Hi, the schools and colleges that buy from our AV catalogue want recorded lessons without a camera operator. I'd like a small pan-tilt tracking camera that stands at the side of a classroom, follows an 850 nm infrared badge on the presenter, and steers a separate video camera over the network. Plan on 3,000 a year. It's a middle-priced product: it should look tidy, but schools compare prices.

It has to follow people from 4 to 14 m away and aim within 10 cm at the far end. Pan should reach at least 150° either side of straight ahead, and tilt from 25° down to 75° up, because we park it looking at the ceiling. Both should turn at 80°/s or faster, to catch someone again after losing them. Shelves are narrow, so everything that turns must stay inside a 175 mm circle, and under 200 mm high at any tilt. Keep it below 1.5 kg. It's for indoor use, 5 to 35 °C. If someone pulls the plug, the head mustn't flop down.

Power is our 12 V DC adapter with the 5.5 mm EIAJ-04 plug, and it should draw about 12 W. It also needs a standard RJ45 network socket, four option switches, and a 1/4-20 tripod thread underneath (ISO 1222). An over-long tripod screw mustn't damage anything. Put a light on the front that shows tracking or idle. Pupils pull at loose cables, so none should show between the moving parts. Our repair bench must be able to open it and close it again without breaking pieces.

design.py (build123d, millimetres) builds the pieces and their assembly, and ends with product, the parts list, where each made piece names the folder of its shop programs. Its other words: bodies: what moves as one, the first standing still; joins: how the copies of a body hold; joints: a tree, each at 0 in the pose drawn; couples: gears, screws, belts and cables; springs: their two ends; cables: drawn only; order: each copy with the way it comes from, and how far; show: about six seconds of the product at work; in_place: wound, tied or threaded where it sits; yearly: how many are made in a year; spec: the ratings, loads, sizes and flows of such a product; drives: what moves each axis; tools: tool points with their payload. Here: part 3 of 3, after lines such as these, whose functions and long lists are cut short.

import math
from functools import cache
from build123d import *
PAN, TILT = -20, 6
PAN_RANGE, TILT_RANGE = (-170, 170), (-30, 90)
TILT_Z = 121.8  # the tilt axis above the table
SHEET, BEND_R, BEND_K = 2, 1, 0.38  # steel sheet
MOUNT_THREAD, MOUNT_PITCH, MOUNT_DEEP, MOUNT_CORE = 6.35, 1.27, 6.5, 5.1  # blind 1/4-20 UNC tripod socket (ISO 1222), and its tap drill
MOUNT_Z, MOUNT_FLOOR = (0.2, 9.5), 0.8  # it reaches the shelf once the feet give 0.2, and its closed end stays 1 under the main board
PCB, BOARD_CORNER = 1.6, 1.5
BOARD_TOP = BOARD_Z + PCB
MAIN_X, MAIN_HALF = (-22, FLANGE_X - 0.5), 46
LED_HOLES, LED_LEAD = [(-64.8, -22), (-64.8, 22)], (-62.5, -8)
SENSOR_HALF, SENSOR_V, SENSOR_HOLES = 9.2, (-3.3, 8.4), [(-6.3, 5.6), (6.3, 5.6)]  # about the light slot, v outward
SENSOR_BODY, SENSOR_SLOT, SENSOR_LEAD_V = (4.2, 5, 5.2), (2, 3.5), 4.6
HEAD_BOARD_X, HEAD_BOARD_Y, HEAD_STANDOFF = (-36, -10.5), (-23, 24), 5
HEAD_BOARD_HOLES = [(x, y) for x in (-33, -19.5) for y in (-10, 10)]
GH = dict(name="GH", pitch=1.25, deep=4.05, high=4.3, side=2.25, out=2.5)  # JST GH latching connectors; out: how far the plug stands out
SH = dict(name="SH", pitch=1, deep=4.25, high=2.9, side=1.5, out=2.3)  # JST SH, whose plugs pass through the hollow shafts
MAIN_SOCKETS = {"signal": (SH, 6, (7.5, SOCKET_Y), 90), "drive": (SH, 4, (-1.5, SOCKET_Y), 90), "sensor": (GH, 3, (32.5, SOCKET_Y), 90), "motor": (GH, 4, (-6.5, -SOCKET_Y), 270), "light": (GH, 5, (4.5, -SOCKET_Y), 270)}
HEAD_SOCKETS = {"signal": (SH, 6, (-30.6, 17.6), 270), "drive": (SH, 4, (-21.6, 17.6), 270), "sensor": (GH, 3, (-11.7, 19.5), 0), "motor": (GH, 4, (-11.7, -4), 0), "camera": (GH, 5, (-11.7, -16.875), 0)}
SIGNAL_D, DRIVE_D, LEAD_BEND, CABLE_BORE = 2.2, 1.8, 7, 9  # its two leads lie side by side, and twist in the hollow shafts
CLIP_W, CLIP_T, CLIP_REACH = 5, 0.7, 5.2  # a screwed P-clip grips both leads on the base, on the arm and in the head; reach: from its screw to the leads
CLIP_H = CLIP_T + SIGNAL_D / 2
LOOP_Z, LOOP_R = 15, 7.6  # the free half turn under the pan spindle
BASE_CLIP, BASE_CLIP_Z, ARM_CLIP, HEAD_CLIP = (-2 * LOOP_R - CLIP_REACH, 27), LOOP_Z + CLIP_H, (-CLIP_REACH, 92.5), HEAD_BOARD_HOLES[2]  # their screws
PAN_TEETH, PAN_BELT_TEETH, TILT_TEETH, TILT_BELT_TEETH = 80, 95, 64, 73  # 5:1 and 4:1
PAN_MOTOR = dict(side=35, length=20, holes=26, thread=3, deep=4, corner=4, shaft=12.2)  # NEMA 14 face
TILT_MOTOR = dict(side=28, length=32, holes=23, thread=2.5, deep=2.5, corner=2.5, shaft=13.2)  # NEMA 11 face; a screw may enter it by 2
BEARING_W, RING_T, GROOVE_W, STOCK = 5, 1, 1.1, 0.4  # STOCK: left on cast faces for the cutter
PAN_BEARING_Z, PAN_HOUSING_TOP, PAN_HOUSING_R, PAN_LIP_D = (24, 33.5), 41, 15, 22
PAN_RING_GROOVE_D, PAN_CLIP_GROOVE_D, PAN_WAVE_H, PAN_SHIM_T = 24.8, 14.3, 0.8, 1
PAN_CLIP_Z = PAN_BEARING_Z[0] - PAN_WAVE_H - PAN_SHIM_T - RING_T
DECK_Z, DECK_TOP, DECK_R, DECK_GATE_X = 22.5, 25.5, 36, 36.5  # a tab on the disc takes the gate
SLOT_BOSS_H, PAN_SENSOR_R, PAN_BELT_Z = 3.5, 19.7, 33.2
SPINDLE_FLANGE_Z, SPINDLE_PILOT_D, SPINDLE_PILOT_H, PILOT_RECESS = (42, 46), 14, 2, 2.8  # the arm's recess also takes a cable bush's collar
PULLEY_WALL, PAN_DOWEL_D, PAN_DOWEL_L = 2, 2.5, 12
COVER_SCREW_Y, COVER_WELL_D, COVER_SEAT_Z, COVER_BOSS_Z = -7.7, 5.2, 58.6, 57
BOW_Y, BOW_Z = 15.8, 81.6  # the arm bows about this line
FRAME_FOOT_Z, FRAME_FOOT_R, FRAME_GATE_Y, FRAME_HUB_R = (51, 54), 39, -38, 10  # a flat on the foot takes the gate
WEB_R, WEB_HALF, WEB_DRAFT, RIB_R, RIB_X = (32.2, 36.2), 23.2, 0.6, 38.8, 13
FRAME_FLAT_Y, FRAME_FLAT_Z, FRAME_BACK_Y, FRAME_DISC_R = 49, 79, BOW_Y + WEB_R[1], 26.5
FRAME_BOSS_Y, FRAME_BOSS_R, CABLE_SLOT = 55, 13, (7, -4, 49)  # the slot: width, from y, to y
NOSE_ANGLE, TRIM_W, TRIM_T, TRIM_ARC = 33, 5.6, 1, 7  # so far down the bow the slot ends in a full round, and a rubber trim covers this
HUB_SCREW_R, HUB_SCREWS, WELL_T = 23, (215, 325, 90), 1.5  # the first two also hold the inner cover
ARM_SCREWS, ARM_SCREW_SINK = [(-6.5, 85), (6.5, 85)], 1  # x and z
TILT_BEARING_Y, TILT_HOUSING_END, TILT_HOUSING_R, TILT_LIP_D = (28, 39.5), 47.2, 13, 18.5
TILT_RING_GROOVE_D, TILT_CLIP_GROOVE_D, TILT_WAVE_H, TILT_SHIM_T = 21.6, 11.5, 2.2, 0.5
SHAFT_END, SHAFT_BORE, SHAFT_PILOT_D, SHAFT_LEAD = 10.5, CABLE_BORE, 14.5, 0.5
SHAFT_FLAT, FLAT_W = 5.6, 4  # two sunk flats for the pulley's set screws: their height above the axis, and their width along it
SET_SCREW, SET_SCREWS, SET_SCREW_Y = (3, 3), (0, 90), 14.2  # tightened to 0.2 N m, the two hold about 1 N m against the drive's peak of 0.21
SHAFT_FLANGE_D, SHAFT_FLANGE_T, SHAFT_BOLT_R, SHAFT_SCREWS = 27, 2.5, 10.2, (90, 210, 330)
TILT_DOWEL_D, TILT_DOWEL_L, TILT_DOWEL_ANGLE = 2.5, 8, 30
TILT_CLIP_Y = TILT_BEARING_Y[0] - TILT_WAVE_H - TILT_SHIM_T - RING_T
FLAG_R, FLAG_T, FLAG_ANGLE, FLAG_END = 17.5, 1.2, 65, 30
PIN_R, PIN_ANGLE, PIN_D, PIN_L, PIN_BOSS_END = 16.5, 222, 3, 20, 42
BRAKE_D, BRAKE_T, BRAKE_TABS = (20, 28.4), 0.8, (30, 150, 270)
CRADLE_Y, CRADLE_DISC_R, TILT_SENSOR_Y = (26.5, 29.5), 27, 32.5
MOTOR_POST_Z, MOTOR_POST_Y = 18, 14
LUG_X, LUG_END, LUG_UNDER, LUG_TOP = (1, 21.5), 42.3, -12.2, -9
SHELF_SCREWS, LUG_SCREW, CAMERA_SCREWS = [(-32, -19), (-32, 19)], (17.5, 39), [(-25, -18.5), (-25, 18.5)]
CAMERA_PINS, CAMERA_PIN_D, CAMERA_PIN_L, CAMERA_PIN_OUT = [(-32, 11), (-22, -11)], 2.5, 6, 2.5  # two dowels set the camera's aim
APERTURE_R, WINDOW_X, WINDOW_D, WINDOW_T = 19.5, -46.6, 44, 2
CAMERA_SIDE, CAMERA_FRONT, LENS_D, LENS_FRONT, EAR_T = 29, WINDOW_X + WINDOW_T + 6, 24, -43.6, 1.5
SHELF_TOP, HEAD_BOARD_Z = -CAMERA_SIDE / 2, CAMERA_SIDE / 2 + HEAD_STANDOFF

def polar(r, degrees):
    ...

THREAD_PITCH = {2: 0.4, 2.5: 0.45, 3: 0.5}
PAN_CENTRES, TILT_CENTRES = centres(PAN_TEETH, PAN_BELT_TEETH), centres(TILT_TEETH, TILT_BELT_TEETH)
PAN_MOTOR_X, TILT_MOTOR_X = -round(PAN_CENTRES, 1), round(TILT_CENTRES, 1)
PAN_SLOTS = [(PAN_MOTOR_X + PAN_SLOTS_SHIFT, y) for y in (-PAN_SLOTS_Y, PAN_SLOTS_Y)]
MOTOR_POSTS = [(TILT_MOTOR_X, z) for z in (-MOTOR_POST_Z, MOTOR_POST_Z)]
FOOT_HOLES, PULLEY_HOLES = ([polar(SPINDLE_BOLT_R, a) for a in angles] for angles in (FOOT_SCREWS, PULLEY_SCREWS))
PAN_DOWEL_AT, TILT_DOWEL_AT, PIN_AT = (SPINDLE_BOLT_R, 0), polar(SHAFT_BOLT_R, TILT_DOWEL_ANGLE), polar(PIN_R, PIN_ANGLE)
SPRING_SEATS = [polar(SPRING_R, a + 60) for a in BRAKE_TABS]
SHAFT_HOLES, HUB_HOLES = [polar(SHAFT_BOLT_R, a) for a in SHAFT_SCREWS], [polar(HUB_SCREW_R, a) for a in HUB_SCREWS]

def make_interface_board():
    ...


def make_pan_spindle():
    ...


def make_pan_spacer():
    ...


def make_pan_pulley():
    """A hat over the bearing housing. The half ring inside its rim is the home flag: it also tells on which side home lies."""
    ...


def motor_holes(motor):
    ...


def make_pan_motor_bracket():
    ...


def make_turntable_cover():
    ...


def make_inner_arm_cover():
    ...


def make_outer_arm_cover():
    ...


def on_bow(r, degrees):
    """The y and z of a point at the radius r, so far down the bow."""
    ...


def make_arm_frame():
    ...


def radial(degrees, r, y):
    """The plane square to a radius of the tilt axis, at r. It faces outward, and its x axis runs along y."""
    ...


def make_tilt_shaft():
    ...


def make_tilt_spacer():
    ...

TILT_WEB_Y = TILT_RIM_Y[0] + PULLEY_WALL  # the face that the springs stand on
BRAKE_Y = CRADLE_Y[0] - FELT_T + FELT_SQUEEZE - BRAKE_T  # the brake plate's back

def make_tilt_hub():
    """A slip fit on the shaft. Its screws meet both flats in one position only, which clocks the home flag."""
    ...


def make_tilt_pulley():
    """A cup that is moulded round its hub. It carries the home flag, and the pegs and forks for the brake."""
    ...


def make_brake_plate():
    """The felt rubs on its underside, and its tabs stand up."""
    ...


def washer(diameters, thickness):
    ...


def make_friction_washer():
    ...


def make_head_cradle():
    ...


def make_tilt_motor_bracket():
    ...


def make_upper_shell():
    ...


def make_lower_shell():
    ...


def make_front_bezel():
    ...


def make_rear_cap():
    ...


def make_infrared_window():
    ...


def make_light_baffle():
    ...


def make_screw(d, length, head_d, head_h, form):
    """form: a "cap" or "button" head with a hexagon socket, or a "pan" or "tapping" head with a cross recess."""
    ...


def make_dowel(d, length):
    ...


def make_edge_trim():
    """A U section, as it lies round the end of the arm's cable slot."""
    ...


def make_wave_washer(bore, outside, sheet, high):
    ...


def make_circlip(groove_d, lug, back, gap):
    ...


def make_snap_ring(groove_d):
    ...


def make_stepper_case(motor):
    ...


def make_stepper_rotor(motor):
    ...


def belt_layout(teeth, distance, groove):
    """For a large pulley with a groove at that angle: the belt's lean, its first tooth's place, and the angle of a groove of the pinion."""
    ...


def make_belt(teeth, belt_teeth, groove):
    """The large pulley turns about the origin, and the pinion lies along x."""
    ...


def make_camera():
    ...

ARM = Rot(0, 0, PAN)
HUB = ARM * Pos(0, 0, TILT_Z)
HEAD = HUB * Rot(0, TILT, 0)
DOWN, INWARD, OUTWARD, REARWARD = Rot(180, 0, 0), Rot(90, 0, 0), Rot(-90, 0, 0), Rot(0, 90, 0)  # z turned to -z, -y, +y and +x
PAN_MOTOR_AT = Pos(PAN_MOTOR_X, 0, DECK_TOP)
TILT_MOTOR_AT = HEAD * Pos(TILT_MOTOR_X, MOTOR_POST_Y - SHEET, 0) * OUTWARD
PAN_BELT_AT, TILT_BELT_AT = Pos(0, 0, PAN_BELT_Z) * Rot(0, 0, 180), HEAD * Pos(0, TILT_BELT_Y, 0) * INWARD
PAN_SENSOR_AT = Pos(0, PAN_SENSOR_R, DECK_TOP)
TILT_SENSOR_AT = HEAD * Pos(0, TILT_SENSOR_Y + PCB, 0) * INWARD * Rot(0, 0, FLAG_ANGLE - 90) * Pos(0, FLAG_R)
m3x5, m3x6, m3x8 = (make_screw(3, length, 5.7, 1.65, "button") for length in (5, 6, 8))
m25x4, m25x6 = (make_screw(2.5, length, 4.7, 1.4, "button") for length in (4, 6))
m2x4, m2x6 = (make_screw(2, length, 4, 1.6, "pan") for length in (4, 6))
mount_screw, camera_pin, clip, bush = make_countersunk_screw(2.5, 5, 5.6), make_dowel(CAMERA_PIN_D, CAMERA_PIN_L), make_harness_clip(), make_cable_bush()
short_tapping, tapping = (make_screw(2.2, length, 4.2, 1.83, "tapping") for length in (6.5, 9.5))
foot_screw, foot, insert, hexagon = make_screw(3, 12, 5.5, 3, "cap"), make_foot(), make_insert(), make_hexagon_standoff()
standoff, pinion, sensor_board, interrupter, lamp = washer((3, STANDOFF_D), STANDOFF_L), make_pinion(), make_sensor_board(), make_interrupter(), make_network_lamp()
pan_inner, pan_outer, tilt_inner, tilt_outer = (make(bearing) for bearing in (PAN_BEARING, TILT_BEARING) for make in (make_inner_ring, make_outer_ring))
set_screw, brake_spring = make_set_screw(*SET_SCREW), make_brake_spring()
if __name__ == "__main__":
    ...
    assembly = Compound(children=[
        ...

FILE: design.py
        *[Pos(0, 0, z) * pan_outer for z in PAN_BEARING_Z],  # Pan bearing outer ring
        *[ARM * Pos(0, 0, z) * pan_inner for z in PAN_BEARING_Z],  # Pan bearing inner ring
        Pos(0, 0, PAN_BEARING_Z[0] + BEARING_W) * make_pan_spacer(),  # Pan spacer-1
        Pos(0, 0, PAN_BEARING_Z[1] + BEARING_W) * make_snap_ring(PAN_RING_GROOVE_D),  # Pan snap ring-1
        ARM * make_pan_spindle(),  # Pan spindle-1
        ARM * Pos(*PAN_DOWEL_AT, SPINDLE_FLANGE_Z[0]) * make_dowel(PAN_DOWEL_D, PAN_DOWEL_L),  # Pan dowel-1
        ARM * Pos(0, 0, PAN_BEARING_Z[0] - PAN_WAVE_H) * make_wave_washer(15.3, 18.6, 0.25, PAN_WAVE_H),  # Pan wave washer-1

        ARM * Pos(0, 0, PAN_CLIP_Z + RING_T) * washer((15.05, 21), PAN_SHIM_T),  # Pan shim-1
        ARM * Pos(0, 0, PAN_CLIP_Z) * make_circlip(PAN_CLIP_GROOVE_D, 3.6, 2.2, 3.3),  # Pan circlip-1
        ARM * make_pan_pulley(),  # Pan pulley-1
        *[ARM * Pos(x, y, SPINDLE_FLANGE_Z[1] + PULLEY_WALL) * m3x6 for x, y in PULLEY_HOLES],  # Pulley screw
        PAN_MOTOR_AT * make_stepper_case(PAN_MOTOR),  # Pan motor-1
        PAN_MOTOR_AT * make_stepper_rotor(PAN_MOTOR),  # Pan rotor-1
        PAN_MOTOR_AT * make_pan_motor_bracket(),  # Pan motor bracket-1
        *[PAN_MOTOR_AT * Pos(x, y, SHEET) * m3x5 for x, y in motor_holes(PAN_MOTOR)],  # Pan motor screw
        *[Pos(x, y, DECK_TOP + SHEET) * m3x8 for x, y in PAN_SLOTS],  # Pan tension screw
        PAN_BELT_AT * Pos(-PAN_MOTOR_X, 0) * Rot(0, 0, belt_layout(PAN_TEETH, PAN_CENTRES, PAN)[2]) * pinion,  # Pinion-1
        PAN_BELT_AT * make_belt(PAN_TEETH, PAN_BELT_TEETH, PAN),  # Pan belt-1
        *[at * sensor_board for at in (PAN_SENSOR_AT, TILT_SENSOR_AT)],  # Sensor board
        *[at * Pos(0, 0, PCB) * interrupter for at in (PAN_SENSOR_AT, TILT_SENSOR_AT)],  # Home sensor
        *[at * Pos(u, v) * m2x4 for at in (PAN_SENSOR_AT * Pos(0, 0, PCB), TILT_SENSOR_AT * Rot(0, 180, 0)) for u, v in SENSOR_HOLES],  # Sensor screw
        ARM * make_arm_frame(),  # Arm frame-1
        ARM * make_edge_trim(),  # Edge trim-1
        *[ARM * Pos(x, y, FRAME_FOOT_Z[1]) * foot_screw for x, y in FOOT_HOLES],  # Foot screw
        ARM * make_turntable_cover(),  # Turntable cover-1
        ARM * Pos(0, COVER_SCREW_Y, COVER_SEAT_Z) * make_screw(2.5, 6, 4.5, 2.5, "cap"),  # Cover screw-1
        ARM * make_inner_arm_cover(),  # Inner arm cover-1
        ARM * make_outer_arm_cover(),  # Outer arm cover-1
        *[HUB * Pos(x, FRAME_FLAT_Y - sink, z) * INWARD * tapping for (x, z), sink in zip(HUB_HOLES, (WELL_T, WELL_T, 0))],  # Hub screw
        *[ARM * Pos(x, FRAME_FLAT_Y + ARM_SCREW_SINK, z) * INWARD * short_tapping for x, z in ARM_SCREWS],  # Arm screw
        HUB * make_tilt_shaft(),  # Tilt shaft-1
        HUB * Pos(TILT_DOWEL_AT[0], FRAME_BOSS_Y + SHAFT_FLANGE_T, TILT_DOWEL_AT[1]) * INWARD * make_dowel(TILT_DOWEL_D, TILT_DOWEL_L),  # Tilt dowel-1
        *[HUB * Pos(x, FRAME_BOSS_Y + SHAFT_FLANGE_T, z) * OUTWARD * m3x8 for x, z in SHAFT_HOLES],  # Shaft screw
        *[HUB * Pos(0, y, 0) * OUTWARD * tilt_inner for y in TILT_BEARING_Y],  # Tilt bearing inner ring
        HUB * Pos(0, TILT_BEARING_Y[0], 0) * INWARD * washer((12.3, 15.3), TILT_WAVE_H),  # Tilt wave spring-1
        HUB * Pos(0, TILT_CLIP_Y + RING_T, 0) * OUTWARD * washer((12.05, 18), TILT_SHIM_T),  # Tilt shim-1
        HUB * Pos(0, TILT_CLIP_Y + RING_T, 0) * INWARD * make_circlip(TILT_CLIP_GROOVE_D, 3.3, 1.8, 2.4),  # Tilt circlip-1
        HUB * make_tilt_hub(),  # Tilt hub-1
        HUB * make_tilt_pulley(),  # Tilt pulley-1
        *[HUB * radial(angle, SHAFT_FLAT + SET_SCREW[1], SET_SCREW_Y).location * set_screw for angle in SET_SCREWS],  # Set screw
        *[HUB * Pos(x, TILT_WEB_Y, z) * OUTWARD * brake_spring for x, z in SPRING_SEATS],  # Brake spring
        HUB * Pos(0, BRAKE_Y + BRAKE_T, 0) * INWARD * make_brake_plate(),  # Brake plate-1
        HEAD * Pos(0, CRADLE_Y[0], 0) * INWARD * make_friction_washer(),  # Friction washer-1
        HEAD * make_head_cradle(),  # Head cradle-1
        *[HEAD * Pos(0, y, 0) * OUTWARD * tilt_outer for y in TILT_BEARING_Y],  # Tilt bearing outer ring
        HEAD * Pos(0, TILT_BEARING_Y[0] + BEARING_W, 0) * OUTWARD * make_tilt_spacer(),  # Tilt spacer-1
        HEAD * Pos(0, TILT_BEARING_Y[1] + BEARING_W, 0) * OUTWARD * make_snap_ring(TILT_RING_GROOVE_D),  # Tilt snap ring-1
        HEAD * Pos(PIN_AT[0], FRAME_BACK_Y - 0.5, PIN_AT[1]) * INWARD * make_dowel(PIN_D, PIN_L),  # Stop pin-1
        TILT_MOTOR_AT * make_stepper_case(TILT_MOTOR),  # Tilt motor-1
        TILT_MOTOR_AT * make_stepper_rotor(TILT_MOTOR),  # Tilt rotor-1
        TILT_MOTOR_AT * make_tilt_motor_bracket(),  # Tilt motor bracket-1
        *[TILT_MOTOR_AT * Pos(x, y, SHEET) * m25x4 for x, y in motor_holes(TILT_MOTOR)],  # Tilt motor screw
        *[HEAD * Pos(x, MOTOR_POST_Y - SHEET, z) * INWARD * m25x6 for x, z in MOTOR_POSTS],  # Tilt tension screw
        TILT_BELT_AT * Pos(TILT_MOTOR_X, 0) * Rot(0, 0, belt_layout(TILT_TEETH, TILT_CENTRES, TILT)[2]) * pinion,  # Pinion-2
        TILT_BELT_AT * make_belt(TILT_TEETH, TILT_BELT_TEETH, TILT),  # Tilt belt-1
        *[HEAD * Pos(x, y, SHELF_TOP + CAMERA_PIN_OUT) * DOWN * camera_pin for x, y in CAMERA_PINS],  # Camera dowel
        HEAD * make_camera(),  # Camera module-1
        *[HEAD * Pos(x, y, SHELF_TOP + EAR_T) * m2x4 for x, y in CAMERA_SCREWS],  # Camera screw
        *[HEAD * Pos(x, y, CAMERA_SIDE / 2) * hexagon for x, y in HEAD_BOARD_HOLES],  # Hexagon standoff
        HEAD * Pos(0, 0, HEAD_BOARD_Z) * make_interface_board(),  # Interface board-1
        *[HEAD * Pos(x, y, HEAD_BOARD_Z + PCB) * m2x4 for x, y in HEAD_BOARD_HOLES if (x, y) != HEAD_CLIP],  # Interface screw
        HEAD * make_lower_shell(),  # Lower shell-1
        *[HEAD * Pos(*at) * tapping for at in [(x, y, SHELF_TOP) for x, y in SHELF_SCREWS] + [(*LUG_SCREW, LUG_TOP)]],  # Shell screw
        HEAD * make_upper_shell(),  # Upper shell-1
        HEAD * make_front_bezel(),  # Front bezel-1
        HEAD * Pos(WINDOW_X, 0, 0) * REARWARD * make_infrared_window(),  # Infrared window-1
        HEAD * Pos(WINDOW_X + WINDOW_T, 0, 0) * REARWARD * make_light_baffle(),  # Light baffle-1
        HEAD * make_rear_cap(),  # Rear cap-1
    ])


# ================================================================ product
def spot(place, *at):
    return list((place * Pos(*at)).position)


def way(place, *direction):
    return list((place * Pos(*direction)).position - place.position)


def copies(name, *numbers):
    """copies("Foot", 4) names the first four, copies("Foot", 2, 3) the second to the third."""
    first, last = numbers if len(numbers) == 2 else (1, *numbers)
    return [f"{name}-{k}" for k in range(first, last + 1)]


def single(*names):
    return [f"{name}-1" for name in names]


def made(folder, material, finish, **more):
    return {"folder": folder, "material": material, "finish": finish, **more}


def bought(name, material, finish, grams, **more):
    return {"bought": name, "material": material, "finish": finish, "grams": grams, **more}


def thread(d, start, end, male=False):
    return {"male": male, "d": d, "pitch": THREAD_PITCH.get(d, MOUNT_PITCH), "from": list(start), "to": list(end)}


def motor_threads(motor):
    return [thread(motor["thread"], (x, y, 0), (x, y, -motor["deep"])) for x, y in motor_holes(motor)]


FRAMES = {"base": Location(), "arm": ARM, "head": HEAD}


def lead(d, finish, *points):
    """A cable through points of (body, place, direction), each in its body's own frame."""
    return {"d": d, "finish": finish, "through": [[body, spot(FRAMES[body], *at), way(FRAMES[body], *heading)] for body, at, heading in points]}


def bend(body, centre, r, z, *angles):
    """Points of a level bend, in the order of their angles."""
    ahead = math.copysign(90, angles[-1] - angles[0])
    return [(body, (centre[0] + polar(r, a)[0], centre[1] + polar(r, a)[1], z), (*polar(1, a + ahead), 0)) for a in angles]


def plug_end(body, key, inward=True, aside=0):
    """Where a cable meets its plug, or a single wire that lies aside of the plug's middle."""
    series, _, (x, y), facing = (MAIN_SOCKETS if body == "base" else HEAD_SOCKETS)[key]
    (dx, dy), out, sign = polar(1, facing), series["out"], -1 if inward else 1
    return body, (x + dx * out - dy * aside, y + dy * out + dx * aside, (BOARD_TOP if body == "base" else HEAD_BOARD_Z + PCB) + series["high"] / 2), (sign * dx, sign * dy, 0)


def harness(key, d, finish, u, turn_y):
    """A lead of the harness, u beside the middle of its way. In the head it runs on along the tilt axis, and turns back at turn_y."""
    start, end, lane, r = plug_end("base", key, False), plug_end("head", key), -2 * LOOP_R - u, LEAD_BEND
    half, clip_x, clip_z = (start[1][0] - lane) / 2, HEAD_CLIP[0] - CLIP_REACH - u, HEAD_BOARD_Z + PCB + CLIP_H
    slant, hub_y, arm_r = Vector(clip_x - u, 0, clip_z).normalized(), FRAME_BOSS_Y + SHAFT_FLANGE_T - 2, WEB_R[1] + CLIP_H
    over_trim = WEB_R[1] + TRIM_T + SIGNAL_D / 2 + 0.2
    base = [start, *bend("base", (lane + half, MAIN_HALF + 4), half, LOOP_Z, 45, 90, 135, 180), *[("base", (lane, BASE_CLIP[1] + side * CLIP_W / 2, LOOP_Z), FREE_SIDE) for side in (1, -1)],
            *bend("base", (-LOOP_R, -r), LOOP_R + u, LOOP_Z, 180, 270, 360), ("base", (u, 0, LOOP_Z + r), UP)]
    arm = [("arm", (u, 0, SLOT_CABLE_Z - r), UP), ("arm", (u, r, SLOT_CABLE_Z), ARM_SIDE), ("arm", (u, 33, SLOT_CABLE_Z), ARM_SIDE),
           *[("arm", (u, *on_bow(r_bow, a)), (0, *polar(1, 90 - a))) for r_bow, a in ((over_trim, NOSE_ANGLE + 3), (over_trim, NOSE_ANGLE - 2 * TRIM_ARC), (arm_r, 0))],
           ("arm", (u, BOW_Y + arm_r, ARM_CLIP[1] + CLIP_W / 2), UP), ("arm", (u, hub_y + r, TILT_Z - r), UP), ("arm", (u, hub_y, TILT_Z), FREE_SIDE)]
    head = [("head", (u, SHAFT_END, 0), FREE_SIDE), ("head", (u, turn_y + r, 0), FREE_SIDE), ("head", tuple(Vector(u, turn_y, 0) + slant * r), tuple(slant)), ("head", tuple(Vector(clip_x, turn_y, clip_z) - slant * r), tuple(slant)),
            ("head", (clip_x, turn_y + r, clip_z), ARM_SIDE), ("head", (clip_x, HEAD_CLIP[1] + (CLIP_W / 2 if key == "signal" else 14), clip_z), ARM_SIDE), end]
    return lead(d, finish, *base, *arm, *head)


def put(names, place=None, direction=(0, 0, 1), travel=40):
    return {"put": [names] if isinstance(names, str) else names, "from": way(place or Location(), *direction), "travel": travel}


def put_by(name, place, *path):
    return {"put": [name] if isinstance(name, str) else name, "path": [way(place or Location(), *move) for move in path]}


def plug_in(name, body, key):
    """In the base a plug goes straight in from the side; in the head it is lowered before its socket."""
    series, _, _, facing = (MAIN_SOCKETS if body == "base" else HEAD_SOCKETS)[key]
    return put(name, None, (*polar(1, facing), 0), 25) if body == "base" else put_by(name, HEAD, (*polar(5 if series is GH else 3, facing), 0), (0, 0, 30))


UP, UNDER, ARM_SIDE, FREE_SIDE = (0, 0, 1), (0, 0, -1), (0, 1, 0), (0, -1, 0)
BLACK, SILVER = "#2b2c2e plastic", "#c9cbcd paint"
PAN_STEPPER = "NEMA 14 stepper motor 35 x 20, 1.8 deg, round shaft 5 x 12.2, open at the rear, 0.07 N m, 0.6 A"
TILT_STEPPER = "NEMA 11 stepper motor 28 x 32, 1.8 deg, round shaft 5 x 13.2, open at the rear, 0.06 N m, 0.67 A"
RJ45 = "RJ45 socket 10/100, shielded, with magnetics and two lamps, HR911105A"
DIP = "DIP switch 4-way, piano type, pitch 2.54, 24 V 25 mA"
CABLE_Z, HEAD_CABLE_Z, SLOT_CABLE_Z = BOARD_TOP + GH["high"] / 2, HEAD_BOARD_Z + PCB + GH["high"] / 2, 53.6
MOTOR_WIRES = [(f"{colour} plastic", (k - 1.5) * GH["pitch"]) for k, colour in enumerate(("black", "green", "red", "blue"))]  # two to each phase
CONNECTORS = {"Harness": (SH, 6), "Drive lead": (SH, 4), "Five-way": (GH, 5), "Four-way": (GH, 4), "Three-way": (GH, 3)}  # the first of each is in the base, the second in the head
MAIN_BOARD_SOCKETS, HEAD_BOARD_SOCKETS = ([f"{name} socket-{k}" for name in CONNECTORS] for k in (1, 2))
TILT_LEAD = polar(FLAG_R + SENSOR_LEAD_V, FLAG_ANGLE)

product = {
    "name": "IR tracking camera",
    "yearly": 3000,
    "pieces": {
        "Base dome": made("base_dome", "PC-ABS", BLACK),
        "Light pipe": made("light_pipe", "PC", "#d8dadc plastic"),
        "Bottom plate": made("bottom_plate", "steel DC01", "black paint"),
        "Mounting bush": made("mounting_bush", "brass C360", "brass", threads=[thread(MOUNT_THREAD, (0, 0, MOUNT_Z[0]), (0, 0, MOUNT_Z[0] + MOUNT_DEEP))]),
        "Rear panel": made("rear_panel", "PC", "#303234 plastic"),
        "Main board": made("main_board", "FR4", "green"),
        "Light board": made("light_board", "FR4", "green"),
        "Sensor board": made("sensor_board", "FR4", "green"),
        "Interface board": made("interface_board", "FR4", "green"),
        "Thermal pad": made("thermal_pad", "silicone", "grey rubber"),
        "Heat spreader": made("heat_spreader", "aluminium 6063-T6", "aluminium"),
        "Pan chassis": made("pan_chassis", "zinc", "zinc"),
        "Pan spacer": made("pan_spacer", "aluminium 6061-T6", "aluminium"),
        "Pan spindle": made("pan_spindle", "free-cutting steel 11SMnPb30", "blackened steel"),
        "Pan pulley": made("pan_pulley", "acetal (POM)", "black plastic"),
        "Pan motor bracket": made("pan_motor_bracket", "steel DC01", "zinc steel"),
        "Arm frame": made("arm_frame", "aluminium A380", "aluminium"),
        "Turntable cover": made("turntable_cover", "ABS", SILVER),
        "Inner arm cover": made("inner_arm_cover", "ABS", SILVER),
        "Outer arm cover": made("outer_arm_cover", "ABS", SILVER),
        "Tilt shaft": made("tilt_shaft", "free-cutting steel 11SMnPb30", "blackened steel"),
        "Friction washer": made("friction_washer", "felt", "grey felt"),
        "Brake plate": made("brake_plate", "stainless steel 304", "stainless steel"),
        "Brake spring": made("brake_spring", "spring steel", "bright steel"),
        "Tilt hub": made("tilt_hub", "free-cutting steel 11SMnPb30", "blackened steel"),
        "Tilt pulley": made("tilt_pulley", "acetal (POM)", "black plastic"),
        "Tilt spacer": made("tilt_spacer", "aluminium 6061-T6", "aluminium"),
        "Head cradle": made("head_cradle", "aluminium A380", "aluminium"),
        "Tilt motor bracket": made("tilt_motor_bracket", "steel DC01", "zinc steel"),
        "Lower shell": made("lower_shell", "ABS", SILVER, inside=BLACK),
        "Upper shell": made("upper_shell", "ABS", SILVER, inside=BLACK),
        "Front bezel": made("front_bezel", "ABS", BLACK),
        "Rear cap": made("rear_cap", "ABS", BLACK),
        "Infrared window": made("infrared_window", "acrylic", "#1a0c12 plastic"),  # filter sheet that passes 850 nm
        "Light baffle": made("light_baffle", "foam", "black foam"),
        "Foot": {"bought": "FOOT 12x2.5"},
        "Standoff": {"bought": "STANDOFF M3x8"},
        "Insert": {"bought": "INSERT M3x5"},
        "Hexagon standoff": bought("male-female hexagon standoff M2 x 5 + 3, 4 across flats, brass", "brass", "brass", 0.6, threads=[thread(2, (0, 0, 0), (0, 0, -3), True), thread(2, (0, 0, HEAD_STANDOFF), (0, 0, HEAD_STANDOFF - 3.5))]),
        # Machine screws are set with thread lock; the three on the acetal pulley are tightened to 0.15 N m only.
        **{name: {"bought": size} for size, names in {
            "ISO7380 M3x5": ["Pan motor screw"], "ISO7380 M3x6": ["Dome screw", "Board screw", "Pulley screw"], "ISO7380 M3x8": ["Chassis screw", "Pan tension screw", "Shaft screw"],
            "ISO7380 M2.5x4": ["Tilt motor screw"], "ISO7380 M2.5x6": ["Tilt tension screw", "Spreader screw"], "ISO7045 M2x4": ["Interface screw", "Sensor screw", "Camera screw"],
            "ISO7045 M2x6": ["Clip screw"], "ISO10642 M2.5x5": ["Bush screw"], "ISO4762 M3x12": ["Foot screw"], "ISO4026 M3x3": ["Set screw"], "TAPPING 2.2x6.5": ["Arm screw"], "TAPPING 2.2x9.5": ["Hub screw", "Shell screw"],
            "ISO2338 2.5x12": ["Pan dowel"], "ISO2338 2.5x8": ["Tilt dowel"], "ISO2338 2.5x6": ["Camera dowel"],
            "BEARING 6802": ["Pan bearing outer ring", "Pan bearing inner ring"], "BEARING 6801": ["Tilt bearing outer ring", "Tilt bearing inner ring"]}.items() for name in names},
        "Cable bush": bought("rubber sleeve grommet with collar, 9.3 for a hole of 9, bore 8", "rubber", "black rubber", 0.15),
        "Edge trim": bought("self-adhesive EPDM edge trim, U section for 4 mm plate, cut to 5.6", "rubber", "black rubber", 0.1),
        "Harness clip": bought("nylon P-clip 3.2 mm, 5 wide, M2", "PA", "white plastic", 0.1),
        "Stop pin": bought("hardened dowel pin 3 m6 x 20, steel, ISO 8734", "hardened steel, 60 HRC", "ground steel", 1.11),
        "Cover screw": {"bought": "ISO4762 M2.5x6", "finish": "blackened steel"},
        "Pan snap ring": bought("snap ring for bores SB 24, groove 24.8 x 1.1", "spring steel", "blackened spring steel", 0.9),
        "Tilt snap ring": bought("snap ring for bores SB 21, groove 21.6 x 1.1", "spring steel", "blackened spring steel", 0.8),
        "Pan circlip": bought("shaft circlip DIN 471 15 x 1, groove 14.3 x 1.1", "spring steel", "blackened spring steel", 0.72),
        "Tilt circlip": bought("shaft circlip DIN 471 12 x 1, groove 11.5 x 1.1", "spring steel", "blackened spring steel", 0.5),
        "Pan wave washer": bought("wave spring washer for bearing 626, 18.6 x 15.3 x 0.25, free height 1.55, 25 N at 1", "spring steel", "bright steel", 0.17, flexible=True),
        "Tilt wave spring": bought("crest-to-crest wave spring for a shaft of 12, 3 turns, free height 5, 35 N at 2.2", "spring steel", "bright steel", 0.4),
        "Pan shim": bought("shim ring 15 x 21 x 1, steel, DIN 988", "steel", "bright steel", 1.3),
        "Tilt shim": bought("shim ring 12 x 18 x 0.5, steel, DIN 988", "steel", "bright steel", 0.55),
        "Pan motor": bought(PAN_STEPPER, "laminated steel", "black paint", 80, threads=motor_threads(PAN_MOTOR)),
        "Pan rotor": bought(PAN_STEPPER, "steel", "ground steel", 25),
        "Tilt motor": bought(TILT_STEPPER, "laminated steel", "black paint", 84, threads=motor_threads(TILT_MOTOR)),
        "Tilt rotor": bought(TILT_STEPPER, "steel", "ground steel", 26),
        "Pinion": bought("hubless timing pulley GT2, 16 teeth, 6 mm belt, bore 4.985, supplied on its motor", "aluminium 6061", "aluminium", 1.4),
        "Pan belt": bought("timing belt round-tooth 2 mm, 6 wide, endless, 190 long, 95 teeth", "rubber", "black rubber", 1.4, flexible=True),
        "Tilt belt": bought("timing belt round-tooth 2 mm, 6 wide, endless, 146 long, 73 teeth", "rubber", "black rubber", 1.1, flexible=True),
        "Home sensor": bought("slotted photo-interrupter EE-SX1103, slot 2 mm, 3.3 V", "PC", "black plastic", 0.2),
        "Processor": bought("video processor Allwinner V3s with 64 MB DDR2, H.264 encoder, high-speed USB and Ethernet, eLQFP-128, 1 W", "epoxy", "black plastic", 0.7),
        "Network socket": bought(RJ45, "PBT", "black plastic", 4),
        "Network shield": bought(RJ45, "brass", "nickel", 2.4),
        "Link lamp": bought(RJ45, "epoxy", "#5f8a70 plastic", 0.02),
        "Traffic lamp": bought(RJ45, "epoxy", "#9a9440 plastic", 0.02),
        "Power jack": bought("DC barrel socket EIAJ-04, 5.5 x 3.3 with 1.0 centre pin, for boards, 13.5 V 3 A", "PBT", "black plastic", 2),
        "DIP switch": bought(DIP, "PBT", "black plastic", 1.3),
        "DIP levers": bought(DIP, "PA", "white plastic", 0.05),
        **{f"{name} {part}": bought(f"JST {series['name']} {ways}-way {kind}, pitch {series['pitch']}, 50 V 1 A", "PA", "#e8e2d0 plastic", round(0.01 * ways * series["high"], 2))
           for name, (series, ways) in CONNECTORS.items() for part, kind in (("socket", "board socket"), ("plug", "plug"))},
        "Camera module": bought("CMOS camera module 29 x 29, 1280 x 720 at 30 frames/s, no IR-cut filter, with lens and screened USB 2.0 lead, 5 V 1.2 W", "aluminium", "black paint", 62,
                                threads=[thread(2, (x, y, CAMERA_SIDE / 2), (x, y, CAMERA_SIDE / 2 - 4)) for x, y in HEAD_BOARD_HOLES]),
    },
    "bodies": {
        "base": single("Bottom plate", "Base dome", "Pan chassis"),
        "arm": [*single("Arm frame", "Pan spindle", "Pan dowel", "Pan wave washer", "Pan shim", "Pan circlip", "Pan pulley", "Turntable cover", "Cover screw", "Inner arm cover", "Outer arm cover", "Tilt shaft", "Tilt dowel",
                        "Edge trim", "Tilt wave spring", "Tilt shim", "Tilt circlip", "Tilt hub", "Tilt pulley", "Brake plate"), *copies("Set screw", 2), *copies("Brake spring", 3),
                "Harness clip-2", "Clip screw-2", *copies("Cable bush", 4), *copies("Pan bearing inner ring", 2), *copies("Tilt bearing inner ring", 2), *copies("Pulley screw", 3), *copies("Foot screw", 3), *copies("Hub screw", 3), *copies("Arm screw", 2), *copies("Shaft screw", 3)],
        "head": [*single("Head cradle", "Friction washer", "Tilt spacer", "Tilt snap ring", "Stop pin", "Tilt motor", "Tilt motor bracket", "Tilt belt", "Camera module", "Interface board", "Lower shell", "Upper shell", "Front bezel",
                         "Infrared window", "Light baffle", "Rear cap"),
                 "Sensor board-2", "Home sensor-2", "Harness clip-3", "Clip screw-3", *HEAD_BOARD_SOCKETS, *[f"{name} plug-2" for name in CONNECTORS], *copies("Camera dowel", 2), *copies("Sensor screw", 3, 4),
                 *copies("Tilt bearing outer ring", 2), *copies("Tilt motor screw", 4), *copies("Tilt tension screw", 2), *copies("Camera screw", 2), *copies("Hexagon standoff", 4), *copies("Interface screw", 3), *copies("Shell screw", 3)],
        "pan rotor": ["Pan rotor-1", "Pinion-1"],
        "tilt rotor": ["Tilt rotor-1", "Pinion-2"],
    },
    "joins": [
        *[[name, "Bottom plate-1", "press"] for name in copies("Standoff", 6)],  # self-clinching
        *[[name, "Bottom plate-1", "glue"] for name in (*copies("Foot", 4), "Rear panel-1")],
        *[[name, "Base dome-1", "press"] for name in copies("Insert", 4)],  # knurled, and melted in
        ["Light pipe-1", "Base dome-1", "glue"],
        *[[name, "Main board-1", "solder"] for name in (*single("Network socket", "Power jack", "DIP switch", "Processor"), *MAIN_BOARD_SOCKETS)],
        *[[name, "Interface board-1", "solder"] for name in HEAD_BOARD_SOCKETS],
        *[[f"{name} plug-{k}", f"{name} socket-{k}", "snap" if series is GH else "press"] for name, (series, _) in CONNECTORS.items() for k in (1, 2)],  # GH plugs latch, SH plugs hold by friction
        *[[f"Home sensor-{k}", f"Sensor board-{k}", "solder"] for k in (1, 2)],
        ["Thermal pad-1", "Heat spreader-1", "glue"],  # by its own tack
        *[[f"Cable bush-{k}", "Pan spindle-1", "press"] for k in (1, 4)], *[[name, "Tilt shaft-1", "press"] for name in copies("Cable bush", 2, 3)],
        # The bearings are a sliding fit, H7 and g7, so that the wave springs can preload them; lips, shoulders and rings hold them.
        ["Pan snap ring-1", "Pan chassis-1", "snap"], ["Tilt snap ring-1", "Head cradle-1", "snap"], ["Pan circlip-1", "Pan spindle-1", "snap"], ["Tilt circlip-1", "Tilt shaft-1", "snap"],
        ["Pan dowel-1", "Pan spindle-1", "press"], ["Tilt dowel-1", "Arm frame-1", "press"], *[[name, "Head cradle-1", "press"] for name in ("Stop pin-1", *copies("Camera dowel", 2))],
        ["Pinion-1", "Pan rotor-1", "press"], ["Pinion-2", "Tilt rotor-1", "press"],
        ["Tilt pulley-1", "Tilt hub-1", "overmould"],
        ["Friction washer-1", "Head cradle-1", "glue"], ["Edge trim-1", "Arm frame-1", "glue"], ["Infrared window-1", "Front bezel-1", "glue"],
        *[[cap, shell, "snap"] for cap in single("Front bezel", "Rear cap") for shell in single("Lower shell", "Upper shell")],
    ],
    "joints": [
        {"name": "pan", "type": "hinge", "on": "base", "moves": "arm", "at": [0, 0, PAN_BEARING_Z[1]], "axis": [0, 0, 1], "range": [limit - PAN for limit in PAN_RANGE]},
        {"name": "tilt", "type": "hinge", "on": "arm", "moves": "head", "at": spot(HUB, 0, TILT_BEARING_Y[1], 0), "axis": way(ARM, *ARM_SIDE), "range": [limit - TILT for limit in TILT_RANGE]},
        {"name": "pan rotor", "type": "hinge", "on": "base", "moves": "pan rotor", "at": spot(PAN_MOTOR_AT, 0, 0, 0), "axis": [0, 0, 1]},
        {"name": "tilt rotor", "type": "hinge", "on": "head", "moves": "tilt rotor", "at": spot(TILT_MOTOR_AT, 0, 0, 0), "axis": way(ARM, *ARM_SIDE)},
    ],
    "couples": [
        {"follows": "pan rotor", "drive": "pan", "between": ["Pinion-1", "Pan pulley-1"], "belt": "Pan belt-1"},
        {"follows": "tilt rotor", "drive": "tilt", "between": ["Pinion-2", "Tilt pulley-1"], "belt": "Tilt belt-1"},
    ],
    "springs": [{"copy": name, "from": ["arm", spot(HUB, x, TILT_WEB_Y, z)], "to": ["arm", spot(HUB, x, BRAKE_Y, z)]} for name, (x, z) in zip(copies("Brake spring", 3), SPRING_SEATS)],
    # Rated: half the motor's holding torque times the belt's ratio. Peak: nine tenths of the holding torque times the ratio.
    "drives": [
        {"joint": "pan", "by": ["Pan motor-1", "Pan rotor-1"], "rated": 0.17, "peak": 0.31, "speed": 90},
        {"joint": "tilt", "by": ["Tilt motor-1", "Tilt rotor-1"], "rated": 0.12, "peak": 0.21, "speed": 90},
    ],
    "tools": [{"on": "Infrared window-1", "at": spot(HEAD, WINDOW_X, 0, 0), "payload_kg": 0}],  # the head carries only its own optics

    # Rails, all on the main board:
    #   12 V, 1 A, from the DC jack (marked 3 A) through a 2 A fuse, a reverse-polarity diode and a surge diode: the two stepper drivers and the 5 V converter.
    #   5 V, 0.9 A, from a step-down converter: the logic's three converters, the head through a 0.5 A resettable fuse, and the status lights through one of 0.2 A.
    #   3.3 V, 0.3 A; 1.8 V, 0.15 A; 1.2 V, 0.5 A, from step-down converters: the video processor's ports, memory and core, the flash, the drivers' logic and the pan home sensor. 3.0 V, 10 mA: its clocks.
    # Pan motor: driver U5, 0.6 A a phase, by its own lead to J5. Tilt motor: driver U6, 0.67 A a phase, by the harness's drive lead (J3) and its own lead to the interface board.
    # Pan home sensor: its lead to J6. Camera (0.25 A) and tilt home sensor: their leads to the interface board, then the harness's signal lead (J4). Status lights: their lead to J7.
    # The harness is two finished and tested leads, wired contact for contact. Their plugs, 7.5 and 5.7 across corners, pass through the bushes' bores of 8 in turn.
    #   Signal lead: a twisted 90 ohm pair for USB, 5 V, ground and home, five AWG 30 FEP cores of 0.55 in a spiral screen, which has the sixth contact.
    #   Drive lead: two twisted pairs of AWG 28 FEP cores of 0.62, outside that screen.
    #   Each has about 175 free between the clips for 170 degrees of pan each way, and 145 for 60 of tilt.
    # The main board's four screw pads are its ground, and bond it and the network socket's shield to the bottom plate through the standoffs.
    # There are no electric brakes, encoders or stop button: pulling the DC plug stops both axes.
    "cables": [
        harness("signal", SIGNAL_D, "black rubber", DRIVE_D / 2, -28.5), harness("drive", DRIVE_D, "grey plastic", -SIGNAL_D / 2, -26.4),
        *[lead(1, colour, ("base", (PAN_MOTOR_X - u, -PAN_MOTOR["side"] / 2, 10), FREE_SIDE), *bend("base", (PAN_MOTOR_X + LOOP_R, -37), LOOP_R + u, 12, 180, 225),
               *bend("base", (MAIN_SOCKETS["motor"][2][0] - LOOP_R, -57.3), LOOP_R + u, CABLE_Z, 225, 270, 315, 360), plug_end("base", "motor", aside=u)) for colour, u in MOTOR_WIRES],
        lead(1.4, "grey plastic", ("base", (0, PAN_SENSOR_R + SENSOR_LEAD_V, DECK_TOP), UNDER), ("base", (5, 26.5, 19), (1, 0.45, 0)), ("base", (23.5, 42, 17.5), ARM_SIDE),
             *bend("base", (28, 50), 4.5, CABLE_Z + 0.5, 180, 90), plug_end("base", "sensor")),
        lead(1.4, "grey plastic", ("base", (*LED_LEAD, BOARD_TOP), UP), ("base", (LED_LEAD[0], -13.5, 17.5), FREE_SIDE), ("base", (-57, -30, 17.5), (0.7, -1, 0)), ("base", (-37, -44.5, 17.5), (1, -0.6, 0)),
             *bend("base", (-2.5, -55), 7, 17.5, 270, 360), plug_end("base", "light")),
        *[lead(1, colour, ("head", (TILT_MOTOR_X, -15 + u, TILT_MOTOR["side"] / 2), UP), ("head", (TILT_MOTOR_X - 9, -13.5 + u, HEAD_CABLE_Z), (-1, 0.25, 0)), plug_end("head", "motor", aside=u)) for colour, u in MOTOR_WIRES],
        lead(1.6, "black rubber", ("head", (CAMERA_FRONT + CAMERA_SIDE, -9, 7), (1, 0, 0)), ("head", (0, -13, 15), (0, -0.4, 1)), plug_end("head", "camera")),
        lead(1.4, "grey plastic", ("head", (TILT_LEAD[0], TILT_SENSOR_Y, TILT_LEAD[1]), FREE_SIDE), ("head", (TILT_LEAD[0], 27, TILT_LEAD[1] + 0.2), (0, -1, 0.1)), ("head", (2, 19.5, HEAD_CABLE_Z), (-1, 0, 0)), plug_end("head", "sensor")),
    ],
    "order": [
        put("Bottom plate-1"),
        put([*copies("Standoff", 6)], None, UNDER, 12), put("Mounting bush-1", None, UNDER, 12), put(copies("Bush screw", 3), None, UNDER, 10), put(copies("Foot", 4), None, UNDER, 5), put("Rear panel-1", None, (1, 0, 0), 5),
        {"group": "main board", "steps": [put("Main board-1"), put(single("Network socket", "Network shield", "Link lamp", "Traffic lamp")), put("Power jack-1"), put(single("DIP switch", "DIP levers")),
                                          put(["Processor-1", *MAIN_BOARD_SOCKETS])]},
        put_by("@main board", None, (-4, 0, 0), (0, 0, 40)), put("Light board-1"), put(copies("Board screw", 6)),
        {"group": "pan unit", "steps": [
            put("Pan chassis-1"), put("Heat spreader-1", None, UNDER), put(copies("Spreader screw", 2)), put("Thermal pad-1", None, UNDER),
            {"group": "pan sensor", "steps": [put("Sensor board-1"), put("Home sensor-1")]}, put("@pan sensor"), put(copies("Sensor screw", 2)),
            put(single("Pan bearing outer ring", "Pan bearing inner ring")), put("Pan spacer-1"), put(["Pan bearing outer ring-2", "Pan bearing inner ring-2"]), put("Pan snap ring-1"),
            {"group": "spindle", "steps": [put("Pan spindle-1"), put("Pan dowel-1"), put("Cable bush-1", None, UNDER, 10), put("Cable bush-4", None, UP, 10)]},  # the dowel is pressed with the flange on an anvil
            put("@spindle"), put("Pan wave washer-1", None, UNDER), put("Pan shim-1", None, UNDER), put("Pan circlip-1", None, UNDER),
            {"group": "pan drive", "steps": [put(single("Pan motor", "Pan rotor")), put("Pinion-1"), put("Pan motor bracket-1"), put(copies("Pan motor screw", 4))]},
            # The endless belt is hooked over the pinion while it is quite slack. With the motor slid in, the large pulley, which has no flange on that side, enters it along its teeth.
            # A gauge then draws the bracket's eye with 15 N, 9 N a span, while the two screws are tightened.
            put("@pan drive", None, (-1, 0, 0), 40), {"put": ["Pan belt-1"], "in_place": "wound"}, put("Pan pulley-1"), put(copies("Pulley screw", 3)), put(copies("Pan tension screw", 2)),
            put("Harness clip-1", None, UNDER, 20), put("Clip screw-1", None, UNDER, 20)]},  # the harness's head plugs have gone up the spindle
        put("@pan unit", None, UP, 60), put(copies("Chassis screw", 4), None, UNDER, 12),
        *[plug_in(f"{name} plug-1", "base", key) for name, key in zip(CONNECTORS, ("signal", "drive", "light", "motor", "sensor"))],
        {"group": "dome", "steps": [put("Base dome-1"), put(copies("Insert", 4), None, UNDER), put_by("Light pipe-1", None, (8, 0, 0), (0, 0, -20))]},
        put("@dome", None, UP, 60), put(copies("Dome screw", 4), None, UNDER, 12),
        {"group": "arm", "steps": [
            put("Arm frame-1"), put_by("Edge trim-1", ARM, (0, *polar(8, 270 - NOSE_ANGLE)), (0, 0, -20)),
            put("Tilt dowel-1", ARM, ARM_SIDE), put("Tilt shaft-1", ARM, ARM_SIDE, 50), put(copies("Shaft screw", 3), ARM, ARM_SIDE), put("Cable bush-2", ARM, ARM_SIDE)]},
        put("@arm", None, UP, 30), put(copies("Foot screw", 3), None, UP, 20),
        put("Harness clip-2", ARM, ARM_SIDE), put("Clip screw-2", ARM, ARM_SIDE),  # the harness lies in the foot's slot, and its plugs have gone through the tilt shaft
        put_by("Outer arm cover-1", ARM, (0, 1.15, 1.8), (0, 40, 0)), put(copies("Arm screw", 2), ARM, FREE_SIDE), put("Hub screw-3", ARM, FREE_SIDE),
        put_by("Inner arm cover-1", ARM, (0, -12, 0), (0, 0, 4), (0, -80, 0)), put(copies("Hub screw", 2), ARM, FREE_SIDE),
        put_by("Turntable cover-1", ARM, (0, 0, 26), (0, -110, 0)), put("Cover screw-1", None, UP, 15),
        {"group": "cradle", "steps": [
            put("Head cradle-1"), put(copies("Camera dowel", 2), HEAD, UP), put(single("Tilt bearing outer ring", "Tilt bearing inner ring"), HEAD, ARM_SIDE), put("Tilt spacer-1", HEAD, ARM_SIDE),
            put(["Tilt bearing outer ring-2", "Tilt bearing inner ring-2"], HEAD, ARM_SIDE), put("Tilt snap ring-1", HEAD, ARM_SIDE), put("Stop pin-1", HEAD, ARM_SIDE),
            {"group": "tilt sensor", "steps": [put("Sensor board-2"), put("Home sensor-2", HEAD, FREE_SIDE)]}, put("@tilt sensor", HEAD, ARM_SIDE), put(copies("Sensor screw", 3, 4), HEAD, ARM_SIDE),
            put("Friction washer-1", HEAD, FREE_SIDE, 60)]},
        put("@cradle", HEAD, FREE_SIDE, 50),
        *[put(name, HEAD, FREE_SIDE, 60) for name in single("Tilt wave spring", "Tilt shim", "Tilt circlip")],
        {"group": "fixed pulley", "steps": [put("Tilt hub-1"), put("Tilt pulley-1", ARM, ARM_SIDE), put(copies("Brake spring", 3), ARM, ARM_SIDE), put("Brake plate-1", ARM, ARM_SIDE)]},
        # The hub is held against the circlip, with the springs' 12 N, while its screws are tightened.
        put("@fixed pulley", HEAD, FREE_SIDE, 60), *[put(name, ARM, tuple(radial(angle, 0, 0).z_dir), 15) for name, angle in zip(copies("Set screw", 2), SET_SCREWS)], put("Cable bush-3", HEAD, FREE_SIDE, 60),
        {"group": "tilt drive", "steps": [put(single("Tilt motor", "Tilt rotor")), put("Pinion-2", HEAD, ARM_SIDE), put("Tilt motor bracket-1", HEAD, ARM_SIDE), put(copies("Tilt motor screw", 4), HEAD, ARM_SIDE),
                                          {"put": ["Tilt belt-1"], "in_place": "wound"}]},
        # A gauge with a two-hook yoke draws both eyes of the bracket rearward with 15 N, 9 N a span, while the two screws are tightened.
        put("@tilt drive", HEAD, FREE_SIDE, 60), put(copies("Tilt tension screw", 2), HEAD, FREE_SIDE),
        put("Camera module-1", HEAD, UP, 50), put(copies("Camera screw", 2), HEAD, UP, 60),
        put_by("Lower shell-1", HEAD, (0, 0, -4), (0, -1.5, 0), (0, 0, -10), (-100, 0, 0)), put(copies("Shell screw", 3), HEAD, UP, 60),
        put(copies("Hexagon standoff", 4), HEAD, UP),
        {"group": "interface board", "steps": [put("Interface board-1"), put(HEAD_BOARD_SOCKETS, HEAD, UP)]},
        put("@interface board", HEAD, UP), put(copies("Interface screw", 3), HEAD, UP),
        *[plug_in(f"{name} plug-2", "head", key) for name, key in zip(CONNECTORS, ("signal", "drive", "camera", "motor", "sensor"))],
        put("Harness clip-3", HEAD, UP), put("Clip screw-3", HEAD, UP),
        put("Upper shell-1", HEAD, UP, 50), put("Light baffle-1", HEAD, (-1, 0, 0), 15),
        {"group": "bezel", "steps": [put("Front bezel-1"), put("Infrared window-1", HEAD, (1, 0, 0), 15)]},
        put("@bezel", HEAD, (-1, 0, 0), 20), put("Rear cap-1", HEAD, (1, 0, 0), 20),
    ],
    "show": [
        {"move": {"pan": -70, "tilt": -6}, "seconds": 1}, {"light": True, "move": {"pan": 110, "tilt": -16}, "seconds": 2}, {"move": {"pan": 60, "tilt": -26}, "seconds": 1},
        {"move": {"pan": 20, "tilt": 50}, "seconds": 1.2}, {"move": {"pan": 0, "tilt": 0}, "seconds": 0.8},
    ],
    "spec": {"grams": 1360, "volts": 12, "watts": 12, "size": [145, 155, 163], "mates": [["Mounting bush-1", "1/4-20"]]},  # the 12 W are an estimate
}
